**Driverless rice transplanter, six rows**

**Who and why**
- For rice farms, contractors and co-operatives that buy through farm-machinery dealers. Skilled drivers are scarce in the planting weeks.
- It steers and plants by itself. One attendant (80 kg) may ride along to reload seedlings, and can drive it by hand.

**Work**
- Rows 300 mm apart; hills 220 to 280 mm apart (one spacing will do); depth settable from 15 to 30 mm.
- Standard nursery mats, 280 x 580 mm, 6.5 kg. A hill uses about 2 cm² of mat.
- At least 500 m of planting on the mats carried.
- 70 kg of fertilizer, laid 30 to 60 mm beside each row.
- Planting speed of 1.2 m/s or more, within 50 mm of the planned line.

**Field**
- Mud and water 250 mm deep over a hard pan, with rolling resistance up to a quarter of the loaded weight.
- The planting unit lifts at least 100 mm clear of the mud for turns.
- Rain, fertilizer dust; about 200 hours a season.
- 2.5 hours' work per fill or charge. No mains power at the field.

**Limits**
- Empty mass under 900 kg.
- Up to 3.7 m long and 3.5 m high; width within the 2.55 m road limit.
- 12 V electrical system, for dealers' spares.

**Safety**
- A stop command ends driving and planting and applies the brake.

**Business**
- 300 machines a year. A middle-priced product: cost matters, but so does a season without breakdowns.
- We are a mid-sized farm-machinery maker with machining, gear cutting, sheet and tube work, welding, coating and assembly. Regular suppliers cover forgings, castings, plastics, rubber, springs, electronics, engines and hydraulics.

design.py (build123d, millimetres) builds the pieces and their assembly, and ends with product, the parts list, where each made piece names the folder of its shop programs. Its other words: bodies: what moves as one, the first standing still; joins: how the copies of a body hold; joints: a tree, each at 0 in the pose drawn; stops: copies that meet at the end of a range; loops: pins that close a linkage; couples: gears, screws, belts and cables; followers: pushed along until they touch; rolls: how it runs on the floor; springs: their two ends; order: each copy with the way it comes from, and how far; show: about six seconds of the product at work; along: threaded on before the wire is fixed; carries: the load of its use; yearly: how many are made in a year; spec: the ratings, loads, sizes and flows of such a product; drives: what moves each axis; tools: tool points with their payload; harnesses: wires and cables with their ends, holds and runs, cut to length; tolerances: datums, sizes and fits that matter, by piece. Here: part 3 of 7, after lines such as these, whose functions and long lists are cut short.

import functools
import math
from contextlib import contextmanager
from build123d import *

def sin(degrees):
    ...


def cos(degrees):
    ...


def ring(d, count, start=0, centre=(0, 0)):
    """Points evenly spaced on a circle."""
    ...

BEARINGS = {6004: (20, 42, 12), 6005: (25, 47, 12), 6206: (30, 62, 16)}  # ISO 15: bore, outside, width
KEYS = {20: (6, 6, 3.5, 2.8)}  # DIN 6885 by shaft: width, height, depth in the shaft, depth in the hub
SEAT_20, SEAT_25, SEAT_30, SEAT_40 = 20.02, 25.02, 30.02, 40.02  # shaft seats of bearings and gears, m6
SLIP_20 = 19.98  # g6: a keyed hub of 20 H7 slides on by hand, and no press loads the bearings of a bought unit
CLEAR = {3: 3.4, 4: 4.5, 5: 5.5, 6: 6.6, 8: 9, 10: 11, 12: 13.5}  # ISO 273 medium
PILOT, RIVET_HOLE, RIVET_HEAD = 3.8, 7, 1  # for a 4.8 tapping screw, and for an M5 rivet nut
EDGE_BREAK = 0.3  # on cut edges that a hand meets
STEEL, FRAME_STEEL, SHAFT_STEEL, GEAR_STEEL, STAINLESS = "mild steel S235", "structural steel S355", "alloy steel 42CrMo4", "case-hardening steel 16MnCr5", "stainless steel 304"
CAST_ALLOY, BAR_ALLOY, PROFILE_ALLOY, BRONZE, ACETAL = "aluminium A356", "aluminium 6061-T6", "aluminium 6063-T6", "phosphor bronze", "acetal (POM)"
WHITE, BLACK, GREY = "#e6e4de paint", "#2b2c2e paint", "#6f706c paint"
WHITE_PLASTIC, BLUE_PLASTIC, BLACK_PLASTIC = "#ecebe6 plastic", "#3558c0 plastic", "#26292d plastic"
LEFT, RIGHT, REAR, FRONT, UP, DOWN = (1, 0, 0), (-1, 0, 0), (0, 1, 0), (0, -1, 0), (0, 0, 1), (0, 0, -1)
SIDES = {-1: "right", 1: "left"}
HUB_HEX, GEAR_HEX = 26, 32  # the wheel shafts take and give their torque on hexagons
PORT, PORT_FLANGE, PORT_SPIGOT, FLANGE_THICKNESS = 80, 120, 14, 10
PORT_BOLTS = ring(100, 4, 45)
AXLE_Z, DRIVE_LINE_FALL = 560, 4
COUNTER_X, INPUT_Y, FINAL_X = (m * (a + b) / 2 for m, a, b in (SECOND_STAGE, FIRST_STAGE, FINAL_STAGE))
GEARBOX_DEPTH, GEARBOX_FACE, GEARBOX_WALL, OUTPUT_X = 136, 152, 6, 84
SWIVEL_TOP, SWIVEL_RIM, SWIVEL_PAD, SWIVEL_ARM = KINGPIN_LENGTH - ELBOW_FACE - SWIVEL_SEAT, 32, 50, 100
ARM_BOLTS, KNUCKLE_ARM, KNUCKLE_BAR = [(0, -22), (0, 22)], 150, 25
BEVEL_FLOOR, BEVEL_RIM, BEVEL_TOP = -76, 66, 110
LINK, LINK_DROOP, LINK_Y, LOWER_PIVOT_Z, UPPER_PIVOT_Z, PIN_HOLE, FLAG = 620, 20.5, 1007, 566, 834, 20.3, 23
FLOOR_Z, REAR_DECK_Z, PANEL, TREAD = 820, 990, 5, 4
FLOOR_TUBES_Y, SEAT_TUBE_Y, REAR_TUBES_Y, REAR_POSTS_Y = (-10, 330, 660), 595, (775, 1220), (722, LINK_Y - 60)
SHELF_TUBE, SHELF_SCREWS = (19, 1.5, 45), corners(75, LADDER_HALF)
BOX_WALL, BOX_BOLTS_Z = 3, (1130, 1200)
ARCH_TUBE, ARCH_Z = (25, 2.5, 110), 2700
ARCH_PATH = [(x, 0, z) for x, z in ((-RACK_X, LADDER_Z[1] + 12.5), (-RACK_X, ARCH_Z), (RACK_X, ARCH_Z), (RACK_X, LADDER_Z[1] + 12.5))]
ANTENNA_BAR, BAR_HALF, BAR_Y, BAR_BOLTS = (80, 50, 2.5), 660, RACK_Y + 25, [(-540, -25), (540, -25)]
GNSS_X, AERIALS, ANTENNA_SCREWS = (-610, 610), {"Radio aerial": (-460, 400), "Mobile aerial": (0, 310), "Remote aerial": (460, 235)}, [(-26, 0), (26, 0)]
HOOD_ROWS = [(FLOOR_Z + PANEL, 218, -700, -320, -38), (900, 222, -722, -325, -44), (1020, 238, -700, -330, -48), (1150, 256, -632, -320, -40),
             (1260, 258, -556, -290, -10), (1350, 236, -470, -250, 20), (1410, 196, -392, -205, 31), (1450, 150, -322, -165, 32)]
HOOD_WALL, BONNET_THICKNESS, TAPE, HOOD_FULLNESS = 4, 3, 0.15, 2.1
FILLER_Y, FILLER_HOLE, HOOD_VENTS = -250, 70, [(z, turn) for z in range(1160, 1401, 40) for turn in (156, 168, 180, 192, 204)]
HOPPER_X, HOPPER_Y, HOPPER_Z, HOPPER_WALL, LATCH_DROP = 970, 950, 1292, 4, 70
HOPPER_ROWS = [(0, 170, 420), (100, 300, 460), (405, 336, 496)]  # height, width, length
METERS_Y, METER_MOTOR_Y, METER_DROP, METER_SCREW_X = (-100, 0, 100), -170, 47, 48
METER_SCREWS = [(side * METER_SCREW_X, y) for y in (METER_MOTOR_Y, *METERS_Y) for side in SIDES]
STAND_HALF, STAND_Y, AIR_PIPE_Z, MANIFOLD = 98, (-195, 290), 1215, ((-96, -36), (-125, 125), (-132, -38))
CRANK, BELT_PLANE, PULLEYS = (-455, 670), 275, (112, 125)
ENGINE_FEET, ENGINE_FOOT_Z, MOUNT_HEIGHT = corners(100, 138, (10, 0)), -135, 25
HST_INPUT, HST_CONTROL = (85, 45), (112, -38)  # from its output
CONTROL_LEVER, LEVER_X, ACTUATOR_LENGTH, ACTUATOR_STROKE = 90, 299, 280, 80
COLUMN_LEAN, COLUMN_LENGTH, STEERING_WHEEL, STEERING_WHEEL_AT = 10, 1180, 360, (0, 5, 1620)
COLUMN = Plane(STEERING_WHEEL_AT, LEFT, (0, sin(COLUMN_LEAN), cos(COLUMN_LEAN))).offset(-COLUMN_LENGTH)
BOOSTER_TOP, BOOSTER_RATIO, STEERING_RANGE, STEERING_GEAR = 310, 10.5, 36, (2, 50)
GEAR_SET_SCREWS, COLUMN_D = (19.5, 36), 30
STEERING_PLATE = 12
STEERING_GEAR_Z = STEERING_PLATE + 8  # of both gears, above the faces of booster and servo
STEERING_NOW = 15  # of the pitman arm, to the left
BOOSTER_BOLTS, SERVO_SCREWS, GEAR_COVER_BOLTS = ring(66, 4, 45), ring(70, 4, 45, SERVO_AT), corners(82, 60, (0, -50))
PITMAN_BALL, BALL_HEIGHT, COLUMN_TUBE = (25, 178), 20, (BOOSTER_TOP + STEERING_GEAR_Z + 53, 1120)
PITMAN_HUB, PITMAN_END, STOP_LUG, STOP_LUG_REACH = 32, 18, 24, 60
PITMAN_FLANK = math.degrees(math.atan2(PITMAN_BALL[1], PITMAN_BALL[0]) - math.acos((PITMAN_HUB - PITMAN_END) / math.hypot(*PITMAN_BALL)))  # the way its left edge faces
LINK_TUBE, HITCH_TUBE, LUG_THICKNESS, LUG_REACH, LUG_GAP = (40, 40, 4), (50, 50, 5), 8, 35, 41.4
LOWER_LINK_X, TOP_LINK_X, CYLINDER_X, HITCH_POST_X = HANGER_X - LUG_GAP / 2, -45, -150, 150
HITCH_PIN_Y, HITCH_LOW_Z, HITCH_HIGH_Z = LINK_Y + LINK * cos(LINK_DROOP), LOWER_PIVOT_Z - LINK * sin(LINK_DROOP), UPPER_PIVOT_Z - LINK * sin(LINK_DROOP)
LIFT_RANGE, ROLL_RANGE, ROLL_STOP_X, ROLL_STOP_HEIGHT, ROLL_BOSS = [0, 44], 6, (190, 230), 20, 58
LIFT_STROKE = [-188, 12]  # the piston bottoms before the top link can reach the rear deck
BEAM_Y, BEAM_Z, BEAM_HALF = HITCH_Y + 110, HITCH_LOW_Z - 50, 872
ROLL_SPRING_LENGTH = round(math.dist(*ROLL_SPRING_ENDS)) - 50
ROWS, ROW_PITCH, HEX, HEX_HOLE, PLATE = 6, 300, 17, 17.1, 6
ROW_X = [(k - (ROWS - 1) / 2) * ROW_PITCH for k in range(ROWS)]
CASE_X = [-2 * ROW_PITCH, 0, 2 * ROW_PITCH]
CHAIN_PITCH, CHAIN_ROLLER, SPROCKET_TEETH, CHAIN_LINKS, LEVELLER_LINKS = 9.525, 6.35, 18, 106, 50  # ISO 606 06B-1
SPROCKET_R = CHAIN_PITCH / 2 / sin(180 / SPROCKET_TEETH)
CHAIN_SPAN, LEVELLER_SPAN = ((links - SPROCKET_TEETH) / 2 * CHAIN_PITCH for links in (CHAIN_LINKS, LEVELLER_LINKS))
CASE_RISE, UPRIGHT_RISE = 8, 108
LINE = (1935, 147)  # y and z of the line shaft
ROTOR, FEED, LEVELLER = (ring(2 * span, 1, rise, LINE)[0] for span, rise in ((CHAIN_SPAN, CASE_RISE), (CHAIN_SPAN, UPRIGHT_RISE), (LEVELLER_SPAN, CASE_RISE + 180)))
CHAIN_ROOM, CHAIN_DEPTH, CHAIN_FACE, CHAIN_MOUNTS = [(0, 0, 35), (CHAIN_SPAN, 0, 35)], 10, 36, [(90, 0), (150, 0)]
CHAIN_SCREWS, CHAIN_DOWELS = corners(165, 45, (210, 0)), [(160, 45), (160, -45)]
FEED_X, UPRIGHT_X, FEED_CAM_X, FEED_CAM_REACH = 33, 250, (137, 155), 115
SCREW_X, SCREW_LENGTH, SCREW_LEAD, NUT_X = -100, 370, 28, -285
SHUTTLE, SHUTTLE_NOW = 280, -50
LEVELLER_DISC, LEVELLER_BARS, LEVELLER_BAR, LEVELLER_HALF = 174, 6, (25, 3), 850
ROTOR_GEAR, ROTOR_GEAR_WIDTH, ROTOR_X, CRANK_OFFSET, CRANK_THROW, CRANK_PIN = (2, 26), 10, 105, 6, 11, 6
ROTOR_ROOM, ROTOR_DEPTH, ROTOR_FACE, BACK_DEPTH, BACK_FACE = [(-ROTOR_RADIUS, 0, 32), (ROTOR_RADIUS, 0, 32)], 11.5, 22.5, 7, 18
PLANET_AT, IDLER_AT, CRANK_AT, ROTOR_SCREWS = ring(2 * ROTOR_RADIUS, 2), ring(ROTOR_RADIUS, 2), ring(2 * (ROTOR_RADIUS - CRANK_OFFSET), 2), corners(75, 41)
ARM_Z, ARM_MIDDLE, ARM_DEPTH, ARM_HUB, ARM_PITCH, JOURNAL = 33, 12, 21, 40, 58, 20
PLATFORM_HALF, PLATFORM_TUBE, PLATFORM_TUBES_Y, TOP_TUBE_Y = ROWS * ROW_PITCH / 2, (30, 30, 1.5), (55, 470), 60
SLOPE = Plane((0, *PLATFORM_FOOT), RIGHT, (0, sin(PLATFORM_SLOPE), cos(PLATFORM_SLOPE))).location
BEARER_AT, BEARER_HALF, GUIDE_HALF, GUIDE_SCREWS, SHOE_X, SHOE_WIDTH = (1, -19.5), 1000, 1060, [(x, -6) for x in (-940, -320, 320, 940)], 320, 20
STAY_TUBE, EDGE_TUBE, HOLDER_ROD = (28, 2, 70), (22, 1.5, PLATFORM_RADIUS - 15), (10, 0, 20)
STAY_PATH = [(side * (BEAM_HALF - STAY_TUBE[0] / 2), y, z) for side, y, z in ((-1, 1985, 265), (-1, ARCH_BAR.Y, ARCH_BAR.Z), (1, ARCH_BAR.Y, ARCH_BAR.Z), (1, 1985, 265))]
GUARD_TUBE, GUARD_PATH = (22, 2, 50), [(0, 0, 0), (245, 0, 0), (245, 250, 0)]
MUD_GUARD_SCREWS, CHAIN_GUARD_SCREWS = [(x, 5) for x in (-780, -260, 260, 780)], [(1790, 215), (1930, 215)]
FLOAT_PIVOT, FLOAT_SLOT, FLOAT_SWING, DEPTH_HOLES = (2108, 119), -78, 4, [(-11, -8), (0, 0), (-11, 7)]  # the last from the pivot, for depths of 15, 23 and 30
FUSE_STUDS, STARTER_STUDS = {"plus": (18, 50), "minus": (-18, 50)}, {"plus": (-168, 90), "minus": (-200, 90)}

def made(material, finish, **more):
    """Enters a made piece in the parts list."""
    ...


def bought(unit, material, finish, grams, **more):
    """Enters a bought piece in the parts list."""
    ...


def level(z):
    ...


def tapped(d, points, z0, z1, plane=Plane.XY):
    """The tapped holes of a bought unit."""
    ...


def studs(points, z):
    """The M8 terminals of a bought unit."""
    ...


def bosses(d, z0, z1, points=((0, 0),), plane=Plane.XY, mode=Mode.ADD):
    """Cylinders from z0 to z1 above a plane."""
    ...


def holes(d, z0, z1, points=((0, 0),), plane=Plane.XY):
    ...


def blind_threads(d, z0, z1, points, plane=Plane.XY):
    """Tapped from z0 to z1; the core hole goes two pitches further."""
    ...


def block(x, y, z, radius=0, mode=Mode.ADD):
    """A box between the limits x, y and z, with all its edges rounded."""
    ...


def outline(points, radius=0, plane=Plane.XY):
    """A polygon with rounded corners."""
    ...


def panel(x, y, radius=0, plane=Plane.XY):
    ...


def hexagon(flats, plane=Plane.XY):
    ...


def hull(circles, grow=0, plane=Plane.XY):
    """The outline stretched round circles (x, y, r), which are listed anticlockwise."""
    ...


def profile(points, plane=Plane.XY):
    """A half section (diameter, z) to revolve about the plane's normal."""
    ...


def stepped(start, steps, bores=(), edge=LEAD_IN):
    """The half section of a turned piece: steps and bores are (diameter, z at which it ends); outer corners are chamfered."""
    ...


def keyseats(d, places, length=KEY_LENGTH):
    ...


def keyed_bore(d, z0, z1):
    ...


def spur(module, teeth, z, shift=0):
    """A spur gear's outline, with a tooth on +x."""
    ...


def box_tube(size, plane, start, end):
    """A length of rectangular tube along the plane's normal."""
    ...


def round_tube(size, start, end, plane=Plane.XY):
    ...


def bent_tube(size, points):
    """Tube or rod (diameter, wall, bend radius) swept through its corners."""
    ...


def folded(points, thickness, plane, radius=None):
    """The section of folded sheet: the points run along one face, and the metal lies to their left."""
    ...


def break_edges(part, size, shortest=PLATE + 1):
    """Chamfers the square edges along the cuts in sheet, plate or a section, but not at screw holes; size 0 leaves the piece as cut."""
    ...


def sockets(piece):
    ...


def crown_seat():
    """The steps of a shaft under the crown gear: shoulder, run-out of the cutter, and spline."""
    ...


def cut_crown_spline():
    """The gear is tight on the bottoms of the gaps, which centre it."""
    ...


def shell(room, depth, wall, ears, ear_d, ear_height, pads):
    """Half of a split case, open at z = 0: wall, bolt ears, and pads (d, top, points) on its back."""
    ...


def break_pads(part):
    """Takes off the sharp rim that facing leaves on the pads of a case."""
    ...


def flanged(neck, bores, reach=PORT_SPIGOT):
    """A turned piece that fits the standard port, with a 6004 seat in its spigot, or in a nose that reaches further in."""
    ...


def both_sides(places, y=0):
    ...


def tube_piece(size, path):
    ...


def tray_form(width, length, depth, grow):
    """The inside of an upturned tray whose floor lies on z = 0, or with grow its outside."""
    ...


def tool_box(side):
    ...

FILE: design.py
@made("HDPE", WHITE_PLASTIC)
def make_left_tool_box():
    return tool_box(1)


@made(STEEL, WHITE)
def make_antenna_arch():
    with BuildPart() as part:
        bent_tube(ARCH_TUBE, ARCH_PATH)
        holes(CLEAR[8], ARCH_Z - 15, ARCH_Z + 15, [(x, 0) for x, _ in BAR_BOLTS])
    return part.part


@made(PROFILE_ALLOY, "#d5d5d2 paint")
def make_antenna_bar(edge=EDGE_BREAK):
    with BuildPart() as part:
        add(cross_tube(ANTENNA_BAR, BAR_HALF))
        holes(CLEAR[8], -30, 0, BAR_BOLTS)
        holes(15, 0, 30, BAR_BOLTS)  # the heads pass, and bear on the lower wall
        holes(PILOT, 0, 30, [(x + a, 0) for x in (*GNSS_X, *(x for x, _ in AERIALS.values())) for a, _ in ANTENNA_SCREWS])
        break_edges(part, edge)
    return part.part


def antenna_foot():
    extrude(hull([(*p, 12) for p in ANTENNA_SCREWS]), 3)
    holes(CLEAR[5], 0, 3, ANTENNA_SCREWS)
    sockets("GNSS antenna")


@bought("multi-band GNSS survey antenna on a 5/8-11 foot", "ASA", "#d9dadb plastic", 450)
def make_gnss_antenna():
    with BuildPart() as part:
        revolve(profile([(0, 0), (30, 0), (30, 26), (70, 32), (150, 52), (152, 58), (140, 66), (100, 74), (50, 79), (0, 80)]))
        antenna_foot()
    return part.part


def aerial(name):
    with BuildPart() as part:
        revolve(stepped(0, [(28, 40), (20, AERIALS[name][1])], edge=3))
        antenna_foot()
    return part.part


@bought("glass-fibre rod aerial 450 MHz", "PC", "#8d9198 plastic", 220)
def make_radio_aerial():
    return aerial("Radio aerial")


@bought("glass-fibre rod aerial 4G", "PC", "#8d9198 plastic", 180)
def make_mobile_aerial():
    return aerial("Mobile aerial")


@bought("glass-fibre rod aerial 2.4 GHz", "PC", "#8d9198 plastic", 150)
def make_remote_aerial():
    return aerial("Remote aerial")


# ======== Fertilizer unit
@functools.cache
def hopper_body(wall=0):
    (z0, w0, l0), (z1, w1, l1), (z2, w2, l2) = HOPPER_ROWS
    rows = [(z0 + wall, w0 - 1.1 * wall, l0 - 1.6 * wall), (z1 + 0.3 * wall, w1 - 2 * wall, l1 - 2 * wall), (z2 - wall, w2 - 2.1 * wall, l2 - 2.1 * wall)]
    with BuildPart() as part:
        loft([panel((-w / 2, w / 2), (-l / 2, l / 2), 30 - wall, level(z)) for z, w, l in rows], ruled=True)
        fillet([e for f in part.faces().filter_by(Plane.XY) for e in f.edges()], 10 - wall)
    return part.part


def latch_seat(side=1):
    (z1, _, l1), (z2, _, l2) = HOPPER_ROWS[1:]
    return Plane((0, side * (l2 - (l2 - l1) * LATCH_DROP / (z2 - z1)) / 2, z2 - LATCH_DROP), (-side, 0, 0), (0, side * (z2 - z1), (l1 - l2) / 2))


@made("HDPE", BLACK_PLASTIC)
def make_hopper():
    top, width, length = HOPPER_ROWS[-1]
    with BuildPart() as part:
        add(hopper_body())
        extrude(panel((24 - width / 2, width / 2 - 24), (24 - length / 2, length / 2 - 24), 20, level(top)), -6, mode=Mode.SUBTRACT)
        add(hopper_body(HOPPER_WALL), mode=Mode.SUBTRACT)
        holes(44, 0, 6, [(0, y) for y in METERS_Y])
        holes(CLEAR[5], 0, 6, METER_SCREWS)
        for side in SIDES:
            holes(RIVET_HOLE, -6, 0, plane=latch_seat(side))
    return part.part


@made("ASA", "#aab2bd plastic")
def make_hopper_lid():
    with BuildPart() as part:
        add(tray_form(*HOPPER_ROWS[-1][1:], 14, 2.5))
        split(bisect_by=level(-14))
        add(tray_form(*HOPPER_ROWS[-1][1:], 14, 0), mode=Mode.SUBTRACT)
    return part.part


@bought("rubber draw latch with steel eye, 80 long", "rubber EPDM", "black rubber", 25)
def make_lid_latch():
    """Drawn as fitted, stretched over the lid"""
    top, _, length = HOPPER_ROWS[-1]
    foot = [tuple(latch_seat().from_local_coords((0, y, RIVET_HEAD + z)))[1:] for y, z in ((12, 0), (-12, 0), (-12, 4), (12, 4))]
    hook = [(length / 2 + y, top + z) for y, z in ((11, -20), (11, 8.5), (-16, 8.5), (-16, 2.5), (5, 2.5), (5, -18))]
    with BuildPart() as part:
        extrude(outline(foot + hook, 0, Plane.YZ), 11, both=True)
        holes(CLEAR[5], 0, 6, plane=latch_seat())
    return part.part


@made(STAINLESS, "stainless steel")
def make_hopper_strip():
    with BuildPart() as part:
        block((-7.5, 7.5), (METER_MOTOR_Y - 10, METERS_Y[-1] + 10), (0, 6))
        holes(5, 0, 6, [(0, y) for y in (METER_MOTOR_Y, *METERS_Y)])
    return part.part


def hopper_stand(side, edge):
    foot = REAR_DECK_Z - HOPPER_Z
    with BuildPart() as part:
        extrude(folded([(STAND_HALF - 20, foot), (STAND_HALF, foot), (STAND_HALF, 0), (-STAND_HALF - 8, 0)], 2, Plane.XZ.offset(-STAND_Y[1])), STAND_Y[1] - STAND_Y[0])
        extrude(outline([(-155, foot - 30), (250, foot - 30), (250, foot + 65), (-40, foot + 65), (-50, foot + 150), (-155, foot + 170)], 12, Plane.YZ), STAND_HALF, mode=Mode.SUBTRACT)
        holes(46, -2, 0, [(0, y) for y in METERS_Y])
        holes(CLEAR[5], -2, 0, METER_SCREWS)
        break_edges(part, edge)
        if side < 0:
            mirror(about=Plane.YZ, mode=Mode.REPLACE)
    return part.part


@made(STEEL, WHITE)
def make_left_hopper_stand(edge=EDGE_BREAK):
    return hopper_stand(1, edge)


@made(STEEL, WHITE)
def make_right_hopper_stand(edge=EDGE_BREAK):
    return hopper_stand(-1, edge)


@made(STEEL, WHITE)
def make_hopper_leg(edge=EDGE_BREAK):
    foot = REAR_DECK_Z - HOPPER_Z
    with BuildPart() as part:
        extrude(outline([(STAND_Y[0], -2), (STAND_Y[0], foot), (-155, foot), (-110, -130), (205, -130), (250, foot), (STAND_Y[1], foot), (STAND_Y[1], -2)], 0, Plane.YZ), 1, both=True)
        holes(50, -1, 1, [(0, AIR_PIPE_Z - HOPPER_Z)], Plane.YZ)
        break_edges(part, edge)
    return part.part


@made(STEEL, WHITE)
def make_air_pipe():
    with BuildPart() as part:
        round_tube((50, 1.2), STAND_HALF - HOPPER_X - 8, HOPPER_X - STAND_HALF + 8, Plane.YZ)
        holes(25, 0, -30, [(325, 0)], Plane.XZ)
    return part.part


@functools.cache
def manifold_body(wall=0):
    with BuildPart() as part:
        block(*[(a + wall, b - wall) for a, b in MANIFOLD], 9 - wall)
    return part.part


@made("HDPE", BLACK_PLASTIC)
def make_air_manifold():
    (x0, x1), outside, room = MANIFOLD[0], manifold_body(), manifold_body(BOX_WALL)
    with BuildPart() as part:
        add(outside)
        holes(49.92, x0, x0 + 5, [(0, AIR_PIPE_Z - HOPPER_Z)], Plane.YZ)
        add(room, mode=Mode.SUBTRACT)
        holes(20, x1 - 5, x1, [(y, -METER_DROP - 62) for y in METERS_Y], Plane.YZ)
    return part.part


METER, METER_MOTOR = "fluted-roller fertilizer meter with air venturi, 17 mm hexagon bore", "worm gear motor 12 V 30 W, 40 rpm, 4 N m, with Hall encoder"


def meter_flange():
    extrude(panel((-METER_SCREW_X - 10, METER_SCREW_X + 10), (-22, 22), 8, level(METER_DROP - 5)), 3)
    holes(CLEAR[5], 0, METER_DROP, both_sides([METER_SCREW_X]))


@bought(METER, "PP", "#b9b4a8 plastic", 210)
def make_meter_housing():
    with BuildPart() as part:
        extrude(outline([(-34, 43), (-34, -20), (-18, -50), (18, -50), (34, -20), (34, 43)], 0, Plane.XZ), 28, both=True)
        bosses(25, -85, -49)
        bosses(20, -40, 0, [(0, -62)], Plane.YZ)
        meter_flange()
        holes(56, -28, 28, plane=Plane.XZ)
        holes(40, 0, METER_DROP)
        holes(20, -85, 0)
        block((-11, 11), (-1, 1), (-85, -80))
        holes(16, -40, 0, [(0, -62)], Plane.YZ)
    return part.part


@bought(METER, "acetal (POM)", "white plastic", 110)
def make_meter_roller():
    with BuildPart() as part:
        bosses(55.8, -28.2, 28.2, plane=Plane.XZ)
        holes(12, -20, 20, ring(56, 10), Plane.XZ)
        for side in SIDES:
            bosses(62, side * 28.2, side * 31, plane=Plane.XZ)
        extrude(hexagon(HEX, Plane.XZ), 31, both=True, mode=Mode.SUBTRACT)
    return part.part


@bought(METER_MOTOR, "steel", "#3a3c3a paint", 900)
def make_meter_motor():
    with BuildPart() as part:
        block((-34, 34), (-22, 22), (-34, 43), 4)
        bosses(52, -130, -30)
        meter_flange()
        holes(26.1, -22, 10, plane=Plane.XZ)
        sockets("Meter motor")
    return part.part


@bought(METER_MOTOR, "steel", "steel", 80)
def make_meter_motor_hub():
    with BuildPart() as part:
        bosses(26, -26, 9.8, plane=Plane.XZ)
        extrude(hexagon(HEX, Plane.XZ), -26, mode=Mode.SUBTRACT)
    return part.part


@made(STAINLESS, "stainless steel")
def make_meter_shaft():
    with BuildPart() as part:
        extrude(hexagon(HEX), METERS_Y[-1] - METER_MOTOR_Y + 35)
    return part.part


@bought("centrifugal blower 12 V 120 W, brushless, with enable input", "PP", BLACK_PLASTIC, 1500)
def make_blower():
    outlet, reach = AIR_PIPE_Z - REAR_DECK_Z - PANEL, REAR_TUBES_Y[1] - HOPPER_Y - 25
    with BuildPart() as part:
        block((-90, 90), (-20, 20), (0, 3))
        extrude(outline([(15, 2), (-90, 130), (-140, 110), (-20, 2)], 0, Plane.YZ), 30, both=True)
        bosses(150, -35, 35, [(-125, outlet - 50)], Plane.YZ)
        bosses(70, 35, 95, [(-125, outlet - 50)], Plane.YZ)
        bosses(40, 125, reach - 3, [(0, outlet)], Plane.XZ)
        bosses(24.9, 125, reach + 10, [(0, outlet)], Plane.XZ)
        holes(140, -30, 30, [(-125, outlet - 50)], Plane.YZ)
        holes(8, -35, 0, ring(40, 8, 0, (-125, outlet - 50)) + ring(66, 14, 0, (-125, outlet - 50)), Plane.YZ)
        holes(21, 125, reach + 10, [(0, outlet)], Plane.XZ)
        holes(CLEAR[5], 0, 3, both_sides([75]))
        sockets("Blower")
    return part.part


# ======== Engine and hydrostatic transmission
ENGINE = "air-cooled four-stroke petrol motor 400 cc, 8.3 kW at 3600 rpm, electric start, 30 A alternator, with silencer"
HST = "hydrostatic transmission, variable pump and piston motor 10 cc, 8 kW, 3200 rpm, with gear pump"
BRAKE = "wet multi-disc brake 60 N m with Hall speed encoder"
ACTUATOR = f"electric linear actuator 12 V, 500 N, 18 mm/s, stroke {ACTUATOR_STROKE}, with potentiometer"


@bought(ENGINE, "aluminium", "#3b3c3e paint", 44000, threads=tapped(8, both_sides([45], -45), 336, 318) + studs(STARTER_STUDS.values(), 110))
def make_engine_block():
    with BuildPart() as part:
        block((-110, 130), (-118, 118), (ENGINE_FOOT_Z, 115), 25)
        for x in (-90, 110):
            extrude(panel((x - 20, x + 20), (-155, 155), 15, level(ENGINE_FOOT_Z)), 10)
        revolve(profile([(0, -180), (150, -178), (250, -150), (260, -108), (0, -108)], Plane.YZ), Axis.X)  # fan shroud
        bosses(90, 129, 200, plane=Plane.YZ)
        bosses(120, 110, 280)
        for z in range(160, 270, 14):
            extrude(panel((-82, 82), (-82, 82), 25, level(z)), 4)  # cooling fins
        block((-75, 75), (-70, 70), (275, 330), 14)
        block((-70, 70), (60, 115), (215, 300), 12)  # air cleaner
        bosses(72, -226, -150, [(70, 10)], Plane.YZ)  # starter
        block((-218, -140), (60, 110), (30, 110), 4)
        bosses(8, 110, 124, STARTER_STUDS.values())
        sockets("Engine block")
        bosses(96, -120, 150, [(-168, 0)], Plane.YZ)  # silencer
        bosses(34, 110, 170, [(0, 20)], Plane.XZ)
        block((-60, 60), (-60, 150), (328, 336))  # tank bracket
        holes(8, 318, 336, both_sides([45], -45))
        holes(CLEAR[8], ENGINE_FOOT_Z, ENGINE_FOOT_Z + 10, ENGINE_FEET)
        holes(30.1, 140, 200, plane=Plane.YZ)
    return part.part


def stub_shaft(start, steps, key_at, bolt=False):
    """The 20 mm shaft of a bought unit, with its key."""
    width, height, depth, _ = KEYS[20]
    with BuildPart() as part:
        revolve(stepped(start, steps))
        block((0, 10 + height - depth), (-width / 2, width / 2), key_at)
        if bolt:
            holes(8, steps[-1][1], steps[-1][1] - 16)
    return part.part


def end_thread(z, way=-1):
    return tapped(8, [(0, 0)], z, z + 16 * way)


@bought(ENGINE, "steel", "steel", 730, threads=end_thread(BELT_PLANE + 13.5))
def make_engine_crankshaft():
    return stub_shaft(140.2, [(30, BELT_PLANE - 14), (20, BELT_PLANE + 13.5)], (BELT_PLANE - 12, BELT_PLANE + 12), True)


@bought("petrol tank 11 L with cap and tap", "HDPE", BLACK_PLASTIC, 1600)
def make_fuel_tank():
    neck, top = (0, FILLER_Y - CRANK[0]), HOOD_ROWS[-1][0] + BONNET_THICKNESS - CRANK[1] - 336
    with BuildPart() as part:
        block((-125, 125), (10, 240), (2, 222), 30)
        block((-60, 60), (-60, 150), (0, 6))
        bosses(44, 200, top - 25, [neck])
        bosses(58, top - 30, top - 10, [neck])
        block((-26, 26), (neck[1] - 5, neck[1] + 5), (top - 14, top), 3)
        sockets("Fuel tank")
        holes(CLEAR[8], 0, 6, both_sides([45], -45))
    return part.part


@bought("rubber engine mount 40 x 25, two M8 studs", "steel", "black rubber", 75, threads=[{"male": True, "d": 8, "pitch": 1.25, "from": [0, 0, a], "to": [0, 0, b]} for a, b in ((0, -22), (MOUNT_HEIGHT, MOUNT_HEIGHT + 22))])
def make_engine_mount():
    with BuildPart() as part:
        revolve(stepped(-22, [(8, 0), (40, MOUNT_HEIGHT), (8, MOUNT_HEIGHT + 22)]))
    return part.part


def belt_half_width(height):
    """Of a B section, that far above its pitch line."""
    return 7 + height * sin(19) / cos(19)


def pulley(pitch):
    groove = [(pitch + 2 * h, way * belt_half_width(h)) for h, way in ((4, -1), (-11, -1), (-11, 1), (4, 1))]
    with BuildPart() as part:
        revolve(profile([(0, -14), (pitch + 8, -14), *groove, (pitch + 8, 14), (0, 14)]))
        keyed_bore(19.98, -14, 14)
    return part.part


@bought(f"V-belt pulley SPB {PULLEYS[0]}, 20 mm keyed bore", "cast iron", "blackened steel", 1500)
def make_engine_pulley():
    return pulley(PULLEYS[0])


@bought(f"V-belt pulley SPB {PULLEYS[1]}, 20 mm keyed bore", "cast iron", "blackened steel", 1800)
def make_hst_pulley():
    return pulley(PULLEYS[1])


HST_PULLEY = Vector(COUNTER_X + HST_INPUT[0], INPUT_Y + HST_INPUT[1]).rotate(Axis.Z, -DRIVE_LINE_FALL) + Vector(0, AXLE_Z)


@bought("cogged V-belt XPB, 17 x 11, pitch length 1682", "rubber", "black rubber", 310, flexible=True)
def make_engine_belt():
    wheels = [(*CRANK, PULLEYS[0] / 2), (HST_PULLEY.X, HST_PULLEY.Y, PULLEYS[1] / 2)]
    with BuildPart() as part:
        extrude(hull(wheels, 4), belt_half_width(3.5), both=True)
        loft([hull(wheels, h, level(way * belt_half_width(h))) for h, way in ((3.8, -1), (-7, -1), (-7, 1), (3.8, 1))], ruled=True, mode=Mode.SUBTRACT)
    return part.part


def port_unit(steps):
    revolve(stepped(-12, [(PORT - 0.1, 0), (PORT_FLANGE - 2, FLANGE_THICKNESS), *steps]))
    holes(CLEAR[8], 0, FLANGE_THICKNESS, PORT_BOLTS)
    holes(40.1, -12, 18)


def unit_hub():
    with BuildPart() as part:
        bosses(40, -12, 17.8)
        keyed_bore(20, -12, 15)
    return part.part


@bought(HST, "aluminium", "#3b3c3e paint", 9500)
def make_hst_case():
    with BuildPart() as part:
        block((-42, 132), (-58, 85), (50, 106), 12)
        bosses(66, 8, 52, [HST_INPUT])  # gear pump
        bosses(30, 100, LEVER_X - GEARBOX_FACE - 1, [HST_CONTROL])
        port_unit([(76, 52)])
        holes(20.1, 80, 106, [HST_INPUT])
        holes(25.1, 110, 150, [HST_CONTROL])
        sockets("HST case")
    return part.part


@bought(HST, "steel", "steel", 220)
def make_hst_output():
    return unit_hub()


@bought(HST, "steel", "steel", 145, threads=end_thread(BELT_PLANE - GEARBOX_FACE + 13.5))
def make_hst_input():
    middle = BELT_PLANE - GEARBOX_FACE
    return stub_shaft(80.2, [(20, 106.5), (26, middle - 14), (20, middle + 13.5)], (middle - 12, middle + 12), True)


def lever_shaft():
    return stub_shaft(-36.8, [(25, 0), (SLIP_20, 7.5)], (0, 7), True)


@bought(HST, "steel", "steel", 150, threads=end_thread(7.5))
def make_hst_trunnion():
    return lever_shaft()


@bought(BRAKE, "aluminium", "#3b3c3e paint", 2600)
def make_brake_case():
    with BuildPart() as part:
        port_unit([(76, 50), (112, 95), (30, LEVER_X - GEARBOX_FACE - 1)])
        sockets("Brake case")
        holes(25.1, 110, 150)
    return part.part


@bought(BRAKE, "steel", "steel", 220)
def make_brake_hub():
    return unit_hub()


@bought(BRAKE, "steel", "steel", 150, threads=end_thread(7.5))
def make_brake_camshaft():
    return lever_shaft()


@made(STEEL, "zinc steel")
def make_control_lever():
    with BuildPart() as part:
        extrude(hull([(0, 0, 21), (CONTROL_LEVER, 0, 13)]), 8)
        keyed_bore(20, 0, 8)
        holes(8, 0, 8, [(CONTROL_LEVER, 0)])
    return part.part


@made(STEEL, BLACK)
def make_actuator_anchor():
    with BuildPart() as part:
        extrude(hull([(0, 0, 14), (22, 228, 12), (-22, 228, 12)]), 8)
        holes(8, 0, 8)
    return part.part


@bought(ACTUATOR, "aluminium", "aluminium", 950)
def make_actuator_body():
    with BuildPart() as part:
        bosses(24, -12, 12)
        block((0, 30), (-10, 10), (-10, 10))
        block((28, 62), (-60, 22), (-19, 19), 5)
        bosses(34, 60, 205, plane=Plane.YZ)
        bosses(36, 60, 140, [(-39, 0)], Plane.YZ)
        holes(20.1, 70, 205, plane=Plane.YZ)
        sockets("Actuator body")
        holes(10.1, -12, 12)
    return part.part


@bought(ACTUATOR, "stainless steel", "stainless steel", 200)
def make_actuator_rod():
    with BuildPart() as part:
        bosses(20, -165, -6, plane=Plane.YZ)
        bosses(24, -12, 12)
        holes(10.1, -12, 12)
    return part.part


@bought("shoulder screw 10 x 25, M8", "steel", "blackened steel", 26, threads=[{"male": True, "d": 8, "pitch": 1.25, "from": [0, 0, 0], "to": [0, 0, -8]}])
def make_actuator_pin():
    with BuildPart() as part:
        revolve(stepped(-8, [(8, 0), (10, 25), (16, 32)], edge=0.3))
        extrude(hexagon(5, level(28)), 4, mode=Mode.SUBTRACT)
    return part.part


# ======== Steering
BOOSTER = f"hydraulic steering booster with {BOOSTER_RATIO}:1 planetary gearbox, angle encoder and lock lugs"
SERVO = "servo motor 24 V 400 W, 1.27 N m, 3000 rpm, with drive, encoder, 30:1 planetary reducer and release clutch"
BALL_JOINT = "tie rod ball joint, stud M12, shank M14"


@bought(BOOSTER, "cast iron", "#3b3c3e paint", 7000, threads=tapped(8, BOOSTER_BOLTS, BOOSTER_TOP, BOOSTER_TOP - 16))
def make_booster_case():
    """The pitman arm meets a lug on its foot at each lock, before the inner tie rod can pass its dead centre."""
    lock, outside = Plane.XY.rotated((0, 0, PITMAN_FLANK - STEERING_RANGE)), PITMAN_HUB + STOP_LUG
    with BuildPart() as part:
        extrude(panel((PITMAN_HUB, outside), (STOP_LUG_REACH - STOP_LUG, STOP_LUG_REACH), 3, lock), 16)
        extrude(panel((0, outside), (10, STOP_LUG_REACH), 3, lock.offset(16)), STOP_LUG + 2)
        mirror(about=Plane.YZ)
        revolve(stepped(16, [(60, 40), (96, 110), (72, 200), (84, BOOSTER_TOP)], edge=2))
        block((30, 62), (-26, 26), (220, 270), 3)
        holes(30.1, 16, 60)
        holes(13, 60, BOOSTER_TOP)
        sockets("Booster case")
        holes(20.1, BOOSTER_TOP - 30, BOOSTER_TOP)
        holes(8, BOOSTER_TOP - 16, BOOSTER_TOP, BOOSTER_BOLTS)
    return part.part


@bought(BOOSTER, "steel", "steel", 360, threads=end_thread(0.5, 1))
def make_booster_output():
    with BuildPart() as part:
        revolve(stepped(12, [(42, 15.5), (30, 59.8)]))
        extrude(hexagon(GEAR_HEX - 0.06, level(0.5)), 11.5)
        holes(8, 0.5, 16.5)
    return part.part


@bought(BOOSTER, "steel", "steel", 300)
def make_booster_input():
    gear = BOOSTER_TOP + STEERING_GEAR_Z
    return stub_shaft(60.2, [(12, BOOSTER_TOP - 29.8), (SLIP_20, gear + 22)], (gear + 1, gear + 21))


@bought(SERVO, "aluminium", BLACK, 2900, threads=tapped(5, ring(70, 4, 45), 0, -12))
def make_steering_servo():
    with BuildPart() as part:
        extrude(panel((-31, 31), (-31, 31), 5), -20)
        bosses(60, -85, -20)
        extrude(panel((-30, 30), (-30, 30), 8, level(-85)), -115)
        holes(20.1, -30, 0)
        holes(5, -12, 0, ring(70, 4, 45))
        sockets("Steering servo")
    return part.part


@bought(SERVO, "steel", "steel", 200)
def make_servo_output():
    return stub_shaft(-29.8, [(SLIP_20, STEERING_GEAR_Z + 22)], (STEERING_GEAR_Z + 1, STEERING_GEAR_Z + 21))

@made("steel C45", "blackened steel")
def make_steering_gear():
    with BuildPart() as part:
        extrude(spur(*STEERING_GEAR, 0), 16)
        revolve(stepped(0, [(38, 47)]))
        keyed_bore(20, 0, 47)
        holes(6, 0, -20, [(0, z) for z in GEAR_SET_SCREWS], Plane.YZ)
    return part.part


@made(STEEL, BLACK)
def make_steering_gear_cover():
    foot, top = BOOSTER_TOP + STEERING_PLATE, COLUMN_TUBE[0] - 3
    with BuildPart() as part:
        extrude(folded([(-97, foot), (-58, foot), (-58, top), (58, top), (58, foot), (97, foot)], 3, Plane.XZ.offset(-40)), 175)
        holes(CLEAR[8], foot, foot + 3, GEAR_COVER_BOLTS)
        holes(23, top, top + 3)
    return part.part


@made(STEEL, BLACK)
def make_column_tube():
    with BuildPart() as part:
        round_tube((COLUMN_D, 3.7), *COLUMN_TUBE)
        holes(23, COLUMN_TUBE[1] - 12, COLUMN_TUBE[1])  # seat of the bush
    return part.part


@made("steel C45", "zinc steel")
def make_steering_shaft():
    with BuildPart() as part:
        bosses(SLIP_20, BOOSTER_TOP + STEERING_GEAR_Z + 23, COLUMN_LENGTH - 25)
        keyseats(20, (BOOSTER_TOP + STEERING_GEAR_Z + 35, COLUMN_LENGTH - 40))
        blind_threads(8, COLUMN_LENGTH - 25, COLUMN_LENGTH - 40, [(0, 0)])
    return part.part


@bought(f"three-spoke steering wheel {STEERING_WHEEL}, 20 mm keyed steel hub", "PP", "#3d4148 plastic", 1300)
def make_steering_wheel():
    with BuildPart() as part:
        Torus(STEERING_WHEEL / 2 - 14, 14)
        revolve(profile([(0, -56), (50, -56), (84, -25), (80, -12), (0, -8)]))
        arm = outline([(25, -40), (STEERING_WHEEL / 2 - 14, -6), (STEERING_WHEEL / 2 - 14, 6), (25, -24)], 0, Plane.XZ)
        extrude([arm.rotate(Axis.Z, turn).face() for turn in (90, 210, 330)], 14, both=True)
        keyed_bore(20.04, -56, -25)
        holes(CLEAR[8], -25, 0)
        holes(22, -17, 0)
    return part.part


@made("ASA", "#5a76c4 plastic")
def make_column_boot():
    with BuildPart() as part:
        loft([panel((-w, w), (y - l, y + l), l - 2, level(z)) for z, y, w, l in ((0, 0, 62, 44), (35, 6, 52, 38), (62, 11, 30, 26))])
        holes(COLUMN_D + 0.5, -20, 90, plane=Plane((0, 0, 0), LEFT, COLUMN.z_dir))
    return part.part


@made(STEEL, WHITE)
def make_lever_collar():
    with BuildPart() as part:
        revolve(stepped(-14, [(46, 14)], [(COLUMN_D + 0.3, 14)]))
        holes(8, 0, 30, plane=Plane.YZ)
    return part.part


LEVER_PATH = [(-23, 0, 0), (-110, 0, 0), (-200, 0, -45), (-295, 0, -45), (-295, 0, 40)]


@made(STEEL, WHITE)
def make_speed_lever():
    return tube_piece(SHELF_TUBE, LEVER_PATH)


@bought("control grip with speed rocker and radio link, for 19 mm tube", "PA6", "#d9713c plastic", 120)
def make_speed_grip():
    with BuildPart() as part:
        revolve(profile([(0, 70), (30, 66), (44, 45), (32, 0), (30, -35), (18.92, -35), (18.92, 0), (0, 0)]))
    return part.part


@made(FRAME_STEEL, "zinc steel")
def make_pitman_arm():
    x, y = PITMAN_BALL
    with BuildPart() as part:
        extrude(hull([(0, 0, PITMAN_HUB), (x, y, PITMAN_END), (-x, y, PITMAN_END)]), 12)
        extrude(hexagon(GEAR_HEX), 12, mode=Mode.SUBTRACT)
        holes(12, 0, 12, both_sides([x], y))
    return part.part


@bought(BALL_JOINT, "steel", "zinc steel", 60, threads=[{"male": True, "d": 12, "pitch": 1.75, "from": [0, 0, BALL_HEIGHT], "to": [0, 0, BALL_HEIGHT + 12]}])
def make_ball_stud():
    with BuildPart() as part:
        Sphere(10)
        bosses(9, 5, 15)
        extrude(hexagon(17, level(15)), BALL_HEIGHT - 15)
        bosses(12, BALL_HEIGHT, BALL_HEIGHT + 12)
    return part.part


@bought(BALL_JOINT, "steel", "zinc steel", 110, threads=[{"male": False, "d": 14, "pitch": 2, "from": [55, 0, 0], "to": [25, 0, 0]}])
def make_ball_socket():
    with BuildPart() as part:
        bosses(30, -5, 5)
        block((10, 24), (-7, 7), (-5, 5))
        bosses(21, 22, 55, plane=Plane.YZ)
        Sphere(10.05, mode=Mode.SUBTRACT)
        holes(14, 25, 55, plane=Plane.YZ)
    return part.part


def tie_rod_ends(side, steering=0, swing=0):
    return (spot(COLUMN.location * Rot(0, 0, steering), side * PITMAN_BALL[0], PITMAN_BALL[1], -BALL_HEIGHT),
            spot(kingpin(side) * Rot(0, 0, swing), SWIVEL_PAD + KNUCKLE_BAR / 2, -side * KNUCKLE_ARM, SWIVEL_ARM - KNUCKLE_BAR / 2 - BALL_HEIGHT))


@functools.cache
def knuckle_angle(side):
    """Where the tie rod holds a knuckle."""
    span, swing = lambda *angles: math.dist(*map(tuple, tie_rod_ends(side, *angles))), STEERING_NOW
    for _ in range(6):
        swing -= (span(STEERING_NOW, swing) - span()) / (span(STEERING_NOW, swing + 0.5) - span(STEERING_NOW, swing - 0.5))
    return swing


@made(STEEL, "zinc steel")
def make_tie_rod():
    inner, outer = tie_rod_ends(1)
    with BuildPart() as part:
        bosses(14, 32, round((outer - inner).length) - 32, plane=Plane.YZ)
    return part.part


# ======== Lift links and hitch
@made(STEEL, BLACK)
def make_lift_link():
    with BuildPart() as part:
        box_tube(LINK_TUBE, Plane.YZ, -22, LINK + 22)
        holes(25, -30, 30, [(0, 0), (LINK, 0)])
    return part.part


@made(BRONZE, "bronze")
def make_link_bush():
    with BuildPart() as part:
        revolve(stepped(-20.15, [(25.07, 20.15)], [(20.1, 20.15)]))
    return part.part


def cross_tube(size, half, edge=0):
    """Ends that stay open get the break edge."""
    with BuildPart() as part:
        box_tube(size, Plane.YZ, -half, half)
        break_edges(part, edge)
    return part.part


@made(STEEL, BLACK)
def make_link_brace():
    return cross_tube(LINK_TUBE, LOWER_LINK_X - LINK_TUBE[0] / 2)


@made(FRAME_STEEL, BLACK)
def make_hitch_lower_bar():
    return cross_tube(HITCH_TUBE, 350, EDGE_BREAK)


@made(STEEL, BLACK)
def make_hitch_top_bar():
    with BuildPart() as part:
        add(cross_tube(HITCH_TUBE, HITCH_POST_X - HITCH_TUBE[0] / 2))
    return part.part


@made(STEEL, BLACK)
def make_hitch_post():
    with BuildPart() as part:
        box_tube(HITCH_TUBE, Plane.XY, 0, HITCH_HIGH_Z - HITCH_LOW_Z + 8)
    return part.part


@made(STEEL, BLACK)
def make_pivot_lug():
    with BuildPart() as part:
        bosses(44, -LUG_THICKNESS / 2, LUG_THICKNESS / 2)
        block((0, LUG_REACH), (-22, 22), (-LUG_THICKNESS / 2, LUG_THICKNESS / 2))
        holes(PIN_HOLE, -LUG_THICKNESS, LUG_THICKNESS)
        holes(6, -LUG_THICKNESS, LUG_THICKNESS, [(FLAG, 0)])
    return part.part


@bought("hardened flag pin 20 x 60", "steel", "zinc steel", 185)
def make_flag_pin():
    with BuildPart() as part:
        revolve(stepped(-60, [(20, 2)], edge=1))
        extrude(hull([(0, 0, 14), (FLAG, 0, 9)]), 5)
        holes(CLEAR[6], 0, 5, [(FLAG, 0)])
    return part.part


LIFT_CYLINDER = f"hydraulic cylinder 50/25 x {LIFT_STROKE[1] - LIFT_STROKE[0]}, single acting, pulling, eye ends for 20 mm pins, with position sensor, 100 bar"


@bought(LIFT_CYLINDER, "steel", BLACK, 4300)
def make_lift_cylinder_barrel():
    with BuildPart() as part:
        revolve(stepped(12, [(30, 44), (60, 440)], [(0, 173), (25.1, 440)], 2).rotate(Axis.Y, 90), Axis.X)
        bosses(40, -20, 20)
        sockets("Lift cylinder barrel")
        holes(20.1, -20, 20)
    return part.part


@bought(LIFT_CYLINDER, "steel, hard chromed", "chrome", 2000)
def make_lift_cylinder_rod():
    with BuildPart() as part:
        bosses(25, -395, -12, plane=Plane.YZ)
        bosses(40, -20, 20)
        holes(20.1, -20, 20)
    return part.part


@made(FRAME_STEEL, BLACK)
def make_roll_boss():
    with BuildPart() as part:
        revolve(stepped(0, [(ROLL_BOSS, 44), (50, 100)], [(46, 31), (41, 68), (36, 100)]))
    return part.part


@made(STEEL, BLACK)
def make_roll_boss_plate():
    """Hangs the boss, with the planter's overhang, from the back of the hitch's lower bar."""
    height = HITCH_LOW_Z - BEAM_Z + 6
    with BuildPart() as part:
        extrude(hull([(0, 0, ROLL_BOSS / 2 + 12), (42, height, 8), (-42, height, 8)]), LUG_THICKNESS)
        holes(ROLL_BOSS + 0.3, 0, LUG_THICKNESS)
    return part.part


@made(BRONZE, "bronze")
def make_roll_bush():
    with BuildPart() as part:
        revolve(stepped(-30, [(36.08, 0), (44, 3)], [(30.1, 3)]))
    return part.part


@made(BRONZE, "bronze")
def make_large_roll_bush():
    with BuildPart() as part:
        revolve(stepped(-30, [(46.08, 0), (54, 3)], [(40.1, 3)]))
    return part.part


@made(FRAME_STEEL, GREY)
def make_roll_spindle():
    with BuildPart() as part:
        revolve(stepped(-56, [(31.8, 0), (50, 10), (40, 78), (30, 116.4), (20, 118.5), (16.4, 123), (20, 146)]))
    return part.part


@made(STEEL, BLACK)
def make_roll_stop():
    with BuildPart() as part:
        extrude(panel((-20, 20), (0, 105)), ROLL_STOP_HEIGHT)
    return part.part


@made("spring steel", "blackened steel")
def make_roll_spring():
    """14 N/mm: the pair holds the lifted planter within 3 degrees when the full platform is at the end of its stroke."""
    with BuildPart() as part:
        round_tube((35, 6), 0, ROLL_SPRING_LENGTH)
    return part.part


# ======== Planting shaft
CARDAN = "telescopic cardan shaft with two universal joints, 20 mm keyed yokes, 1,200 between crosses"
PLANTING_CLUTCH = "planting clutch 12 V 24 W, 60 N m, with torque limiter set to 25 N m, stops at a fixed position"


def yoke(start):
    block((-25, 25), (-12, 12), (0, start))
    bosses(24, -25, 25, plane=Plane.YZ)
    block((-18, 18), (-13, 13), (-13, start - 8), mode=Mode.SUBTRACT)
    holes(12.1, -25, 25, plane=Plane.YZ)


@bought(CARDAN, "steel", BLACK, 420)
def make_cardan_yoke():
    with BuildPart() as part:
        yoke(36)
        bosses(38, 30, 70)
        keyed_bore(20, 41, 70)
    return part.part


@bought(CARDAN, "steel", "steel", 90)
def make_cardan_cross():
    with BuildPart() as part:
        block((-9, 9), (-9, 9), (-9, 9))
        for plane in (Plane.YZ, Plane.XZ):
            bosses(16, -17.9, 17.9, plane=plane)
            bosses(12, -25, 25, plane=plane)
    return part.part


@bought(CARDAN, "steel", BLACK, 1700)
def make_cardan_tube():
    with BuildPart() as part:
        yoke(36)
        bosses(26, 30, 900)
        extrude(hexagon(HEX_HOLE, level(600)), 300, mode=Mode.SUBTRACT)
    return part.part


@bought(CARDAN, "steel", "steel", 1200)
def make_cardan_bar():
    with BuildPart() as part:
        yoke(36)
        extrude(hexagon(HEX, level(30)), 540)
    return part.part


@bought(PLANTING_CLUTCH, "steel", "zinc steel", 1100)
def make_planting_clutch_coil():
    with BuildPart() as part:
        revolve(stepped(-20, [(92, 34)], [(55.92, 0), (71, 34)]))
        block((-60, -40), (-9, 9), (-7, 17))
        sockets("Planting clutch coil")
    return part.part


@bought(PLANTING_CLUTCH, "steel", "steel", 1000)
def make_planting_clutch_rotor():
    with BuildPart() as part:
        revolve(stepped(2, [(70, 52), (20, 80)]))
        block((0, 12.5), (-3, 3), (58, 78))
        keyed_bore(20, 2, 31)
    return part.part


# ======== Planter frame
def on_slope(y, z):
    """y and z in the product of a point of the platform's frame."""
    return tuple((SLOPE * Pos(0, y, z)).position)[1:]


BEARER_SEAT = [on_slope(BEARER_AT[0] + way * 14, BEARER_AT[1] - PLATFORM_TUBE[1] / 2) for way in (-1, 1)]
BEAM_SEAT = [(BEAM_Y - 20, BEAM_Z + 25), (BEAM_Y + 25, BEAM_Z + 25), (BEAM_Y + 25, BEAM_Z - 20)]


def case_mounts(rise):
    return [ring(2 * x, 1, rise, LINE)[0] for x, _ in CHAIN_MOUNTS]


@made(FRAME_STEEL, GREY)
def make_planter_beam():
    with BuildPart() as part:
        add(cross_tube(HITCH_TUBE, BEAM_HALF))
        holes(32, -30, 30, plane=Plane.XZ)
        holes(5, -30, 0, MUD_GUARD_SCREWS)
    return part.part


@made(STEEL, GREY)
def make_carrier_plate():
    """This and the next plates are drawn in the product's y and z."""
    with BuildPart() as part:
        extrude(outline([(BEAM_Y + 25, BEAM_Z + 24), (BEAM_Y + 25, BEAM_Z - 24), (1965, 175), (2015, 95), (2125, 95), (2130, 190), *BEARER_SEAT, (1970, 255)]), PLATE)
        holes(CLEAR[8], 0, PLATE, case_mounts(CASE_RISE))
        holes(8, 0, PLATE, [(FLOAT_PIVOT[0] + y + a, FLOAT_PIVOT[1] + b) for y in (0, FLOAT_SLOT) for a, b in DEPTH_HOLES])
        holes(48, 0, PLATE, [(1990, 210), (2055, 213)])
    return part.part


@made(STEEL, GREY)
def make_beam_end_plate(edge=EDGE_BREAK):
    with BuildPart() as part:
        extrude(outline([(BEAM_Y - 32, BEAM_Z + 32), (BEAM_Y - 32, 250), (1752, 96), (1965, 116), (2030, 190), *BEARER_SEAT, (1970, 330)]), PLATE)
        holes(26.3, 0, PLATE, [LINE, LEVELLER])
        holes(6, 0, PLATE, CHAIN_GUARD_SCREWS)
        extrude(panel((1805, 1925), (238, 305), 20), PLATE, mode=Mode.SUBTRACT)
        extrude(panel((1820, 1900), (135, 200), 20), PLATE, mode=Mode.SUBTRACT)
        break_edges(part, edge)
    return part.part


@made(STEEL, GREY)
def make_feed_bracket():
    with BuildPart() as part:
        extrude(outline([*BEAM_SEAT, (BEAM_Y + 50, BEAM_Z - 20), (FEED[0] + 50, FEED[1] - 22), (FEED[0] - 50, FEED[1] - 22)]), PLATE)
        holes(CLEAR[8], 0, PLATE, [(FEED[0] + y, FEED[1] + z) for y, z in PORT_BOLTS if z < 0])
    return part.part


SCREW_PLATE_BOLTS = [(x, y) for x, y in PORT_BOLTS if y > 0]


@made(STEEL, "zinc steel")
def make_screw_bearing_plate():
    with BuildPart() as part:
        extrude(hull([(0, 0, 22), *[(*p, 12) for p in SCREW_PLATE_BOLTS]]), PLATE)
        holes(23, 0, PLATE)
        holes(CLEAR[8], 0, PLATE, SCREW_PLATE_BOLTS)
    return part.part


@made(STEEL, GREY)
def make_upright_bracket():
    low, high = case_mounts(UPRIGHT_RISE)
    with BuildPart() as part:
        extrude(outline([(BEAM_Y + 25, BEAM_Z + 24), (BEAM_Y + 25, BEAM_Z - 24), (low[0] + 22, low[1] - 28), (high[0] + 14, high[1] + 22)]), PLATE)
        holes(CLEAR[8], 0, PLATE, [low, high])
    return part.part


@made(STEEL, GREY)
def make_rail_bearer():
    with BuildPart() as part:
        add(cross_tube(PLATFORM_TUBE, BEARER_HALF, EDGE_BREAK))
        holes(PILOT, 0, 20, [(x, y - BEARER_AT[0]) for x, y in GUIDE_SCREWS])
    return part.part


@made(STEEL, WHITE)
def make_platform_stay():
    with BuildPart() as part:
        bent_tube(STAY_TUBE, STAY_PATH)
    return part.part


@made(STEEL, WHITE)
def make_side_guard():
    with BuildPart() as part:
        bent_tube(GUARD_TUBE, GUARD_PATH)
    return part.part


def rail_notches(mouth=-66, z=22):
    """The claws pass here."""
    return [panel((x - 11, x + 11), (mouth, -20), 5, level(z)) for x in ROW_X]


def rail_slots():
    """They set the cut into the mat from 8 to 18."""
    return [hull([(x, y + way * 5, CLEAR[5] / 2) for way in (-1, 1)], 0, level(-0.4)) for x, y in GUIDE_SCREWS]


@made(PROFILE_ALLOY, "aluminium")
def make_guide_rail():
    with BuildPart() as part:
        extrude(outline([(16, -4.5), (16, -0.4), (-45.5, -0.4), (-38, 22), (-42.5, 22), (-50, -0.4), (-50, -4.5)], 0, Plane.YZ), GUIDE_HALF, both=True)  # the lip leans along the claws' path
        extrude([cut.face() for cut in rail_notches()], -30, mode=Mode.SUBTRACT)
        break_edges(part, EDGE_BREAK, shortest=0)  # the extrusion die forms the long ones
        extrude([cut.face() for cut in rail_slots()], -30, mode=Mode.SUBTRACT)
    return part.part


@made("aluminium 5052-H32", "#8d918e paint")
def make_mud_guard(edge=EDGE_BREAK):
    with BuildPart() as part:
        extrude(folded([(20, 0), (-25, 0), (-72, -48), (-82, -85)], 1.5, Plane.YZ, 3), LEVELLER_HALF + 10, both=True)
        holes(CLEAR[6], -2, 0, MUD_GUARD_SCREWS)
        break_edges(part, edge)
    return part.part


@made(STEEL, GREY)
def make_chain_guard(edge=EDGE_BREAK):
    with BuildPart() as part:
        extrude(folded([(85, 56), (195, 56), (195, 0), (228, 0)], 1.5, Plane.YZ.offset(1742), 2), 236)
        holes(CLEAR[6], 0, 2, CHAIN_GUARD_SCREWS)
        break_edges(part, edge)
    return part.part


# ======== Chain drives
@functools.cache
def chain_casting():
    return shell(CHAIN_ROOM, CHAIN_DEPTH, 4, CHAIN_SCREWS + CHAIN_DOWELS, 17, 10, [(57, CHAIN_FACE, [c[:2] for c in CHAIN_ROOM]), (18, CHAIN_FACE, CHAIN_MOUNTS)])


def chain_case_half(screw_hole):
    shafts = [c[:2] for c in CHAIN_ROOM]
    with BuildPart() as part:
        add(chain_casting())
        break_pads(part)
        holes(BEARINGS[6005][1], CHAIN_DEPTH, CHAIN_DEPTH + 12, shafts)
        holes(34, CHAIN_DEPTH, CHAIN_FACE, shafts)
        blind_threads(8, CHAIN_FACE, CHAIN_FACE - 16, CHAIN_MOUNTS)
        holes(screw_hole, 0, 10, CHAIN_SCREWS)
        holes(6, 0, 10, CHAIN_DOWELS)
    return part.part


@made(CAST_ALLOY, "aluminium")
def make_chain_case():
    return chain_case_half(6)


@made(CAST_ALLOY, "aluminium")
def make_chain_case_cover():
    return chain_case_half(CLEAR[6])


@made("steel C45", "blackened steel")
def make_sprocket():
    gap = hull([(SPROCKET_R, 0, CHAIN_ROLLER / 2 + 0.1), (SPROCKET_R + 5.5, 0, 5.5)], 0, level(-3))
    with BuildPart() as part:
        revolve(stepped(-22, [(SEAT_25, -CHAIN_DEPTH), (31, CHAIN_DEPTH), (SEAT_25, 22)]))
        bosses(58.5, -2.6, 2.6)
        extrude([gap.rotate(Axis.Z, 360 * k / SPROCKET_TEETH).face() for k in range(SPROCKET_TEETH)], 6, mode=Mode.SUBTRACT)
        extrude(hexagon(HEX_HOLE), 22, both=True, mode=Mode.SUBTRACT)
    return part.part


def roller_chain(span):
    links = round(span / CHAIN_PITCH)
    wrap = [p for p in ring(2 * SPROCKET_R, SPROCKET_TEETH) if p[0] > 0]
    rollers = [(CHAIN_PITCH * (k + 0.5), y) for k in range(links) for y in (SPROCKET_R, -SPROCKET_R)] + [(-x, y) for x, y in wrap] + [(span + x, y) for x, y in wrap]
    pitch_line = [(0, 0, SPROCKET_R), (span, 0, SPROCKET_R)]
    with BuildPart() as part:
        for z in (-5.4, 2.9):
            extrude(hull(pitch_line, 4.1, level(z)) - hull(pitch_line, -4.1, level(z)), 2.5)
        bosses(CHAIN_ROLLER, -2.9, 2.9, rollers)
    return part.part


@bought(f"endless drive chain ISO 606, 9.525 pitch, {CHAIN_LINKS} links", "steel", "grey steel", 410)
def make_drive_chain():
    return roller_chain(CHAIN_SPAN)


@bought(f"endless drive chain ISO 606, 9.525 pitch, {LEVELLER_LINKS} links", "steel", "grey steel", 195)
def make_leveller_chain():
    return roller_chain(LEVELLER_SPAN)


def hex_shaft(start, end, pins):
    with BuildPart() as part:
        extrude(hexagon(HEX, level(start)), end - start)
        holes(5, -HEX, HEX, [(0, z) for z in pins], Plane.XZ)
    return part.part


LEVELLER_CHAIN_X = BEAM_HALF + PLATE + 26
HEX_SHAFTS = {  # start, end and cross pins
    "Line shaft": (CASE_X[0] - 33, LEVELLER_CHAIN_X + 29.5, (CASE_X[0] - 24.6, LEVELLER_CHAIN_X + 24.6)),
    "Leveller shaft": (-BEAM_HALF - 22, LEVELLER_CHAIN_X + 29.5, (-BEAM_HALF - PLATE - 6.5, LEVELLER_CHAIN_X + 24.6)),
    "Rotor shaft": (-ROTOR_X - 29, ROTOR_X + 29, (-ROTOR_X - 23, ROTOR_X + 23)),
    "Roller shaft": (-877, 877, (-870.4, 870.4))}


@made("steel C45", GREY)
def make_line_shaft():
    return hex_shaft(*HEX_SHAFTS["Line shaft"])


@made(STEEL, "#7a6248 paint")
def make_leveller_shaft():
    return hex_shaft(*HEX_SHAFTS["Leveller shaft"])


@made("steel C45", "zinc steel")
def make_rotor_shaft():
    return hex_shaft(*HEX_SHAFTS["Rotor shaft"])


@made(BAR_ALLOY, "aluminium")
def make_roller_shaft():
    return hex_shaft(*HEX_SHAFTS["Roller shaft"])


@made(ACETAL, "black plastic")
def make_hex_bush():
    with BuildPart() as part:
        revolve(stepped(-9, [(26, 0), (34, 3.5)]))
        extrude(hexagon(HEX - 0.05), 9, both=True, mode=Mode.SUBTRACT)
    return part.part


@made(STEEL, "#7a6248 paint")
def make_leveller_disc():
    with BuildPart() as part:
        bosses(LEVELLER_DISC, -1.5, 1.5)
        extrude(hexagon(HEX + 0.3), 2, both=True, mode=Mode.SUBTRACT)
        with PolarLocations(LEVELLER_DISC / 2, LEVELLER_BARS):
            Box(34, LEVELLER_BAR[1] + 0.3, 4, mode=Mode.SUBTRACT)
        holes(32, -2, 2, ring(92, LEVELLER_BARS, 180 / LEVELLER_BARS))
    return part.part


@made(STEEL, "#7a6248 paint")
def make_leveller_bar():
    with BuildPart() as part:
        Box(*LEVELLER_BAR, 2 * LEVELLER_HALF, align=(Align.MIN, Align.CENTER, Align.CENTER))
    return part.part


@made(BAR_ALLOY, BLACK)
def make_bearing_cap():
    return flanged([], [(30, FLANGE_THICKNESS)])


FEED_SHAFT = FEED_X - UPRIGHT_X - 28, FEED_X - SCREW_X + 24


def feed_shaft_blank():
    with BuildPart() as part:
        revolve(stepped(FEED_SHAFT[0], [(SEAT_20, BEVEL_FLOOR + PORT_SPIGOT), *crown_seat(), (SEAT_20, FEED_SHAFT[1])]))
    return part.part


@made(SHAFT_STEEL, "zinc steel")
def make_feed_shaft():
    start, end = FEED_SHAFT
    with BuildPart() as part:
        add(feed_shaft_blank())
        cut_crown_spline()
        for z0, z1 in ((start, BEVEL_FLOOR - 12), (BEVEL_TOP + 12, end)):
            extrude(hexagon(30, level(z0)) - hexagon(HEX, level(z0)), z1 - z0, mode=Mode.SUBTRACT)
    return part.part


@made(STEEL, "zinc steel")
def make_feed_cam():
    with BuildPart() as part:
        extrude(hull([(0, 0, 20), (FEED_CAM_REACH - 4, 0, 4)]), 8)
        extrude(hexagon(HEX_HOLE), 8, mode=Mode.SUBTRACT)
    return part.part


REVERSING_SCREW = f"self-reversing lead screw 28 x {SCREW_LEAD}, stroke {SHUTTLE}, hardened, with pawl nut"


@bought(REVERSING_SCREW, "steel", "steel", 1600)
def make_reversing_screw():
    with BuildPart() as part:
        revolve(stepped(0, [(28, SCREW_LENGTH), (20, SCREW_LENGTH + 18)]))
        extrude(hexagon(HEX_HOLE), 24.1, mode=Mode.SUBTRACT)
    return part.part


NUT_BOLTS = [(32, -13), (32, 13)]


@bought(REVERSING_SCREW, "steel", "zinc steel", 900, threads=tapped(8, NUT_BOLTS, 25, 5))
def make_pawl_nut():
    with BuildPart() as part:
        extrude(panel((-24, 44), (-24, 24), 6), 25, both=True)
        bosses(26, -36, -24, plane=Plane.YZ)
        holes(28.1, -25, 25)
        holes(8, 5, 25, NUT_BOLTS)
    return part.part


@bought("flanged composite bush 20 x 23 x 11.5", "steel", "bronze", 11)
def make_screw_bush():
    with BuildPart() as part:
        revolve(stepped(-1.5, [(30, 0), (23, 10)], [(20.05, 10)], 0.3))
    return part.part


# ======== Rotary cases and planting arms
@functools.cache
def rotor_casting(outer):
    if outer:
        return shell(ROTOR_ROOM, ROTOR_DEPTH, 4, ROTOR_SCREWS, 15, 8, [(32, ROTOR_FACE, CRANK_AT), (20, ROTOR_FACE, IDLER_AT), (32, 29, [(0, 0)])])
    return shell(ROTOR_ROOM, BACK_DEPTH, 4, ROTOR_SCREWS, 15, 8, [(35, BACK_DEPTH + JOURNAL + 4, PLANET_AT), (20, BACK_FACE, IDLER_AT), (44, BACK_FACE, [(0, 0)])])


@made(CAST_ALLOY, "aluminium")
def make_rotary_case():
    with BuildPart() as part:
        add(rotor_casting(True))
        holes(22, 0, ROTOR_FACE, CRANK_AT)
        holes(10, 0, ROTOR_FACE, IDLER_AT)
        holes(CLEAR[5], 0, 8, ROTOR_SCREWS)
        extrude(hexagon(HEX_HOLE), 29, mode=Mode.SUBTRACT)
        holes(5, -20, 20, [(0, 23)], Plane.XZ)
    return part.part


@made(CAST_ALLOY, "aluminium")
def make_rotary_case_back():
    with BuildPart() as part:
        add(rotor_casting(False))
        holes(26, 0, BACK_DEPTH + JOURNAL, PLANET_AT)
        holes(10, 0, BACK_FACE, IDLER_AT)
        holes(5, 0, 8, ROTOR_SCREWS)
        holes(34.2, 0, BACK_FACE)
    return part.part


@made(GEAR_STEEL, "blackened steel")
def make_sun_gear():
    with BuildPart() as part:
        revolve(stepped(23 - ROTOR_X, [(34.05, CHAIN_FACE + 2 - ROTOR_X), (34, 6.8)]))
        extrude(spur(*ROTOR_GEAR, -ROTOR_GEAR_WIDTH / 2), ROTOR_GEAR_WIDTH)
        holes(24, -ROTOR_X, 7)
    return part.part
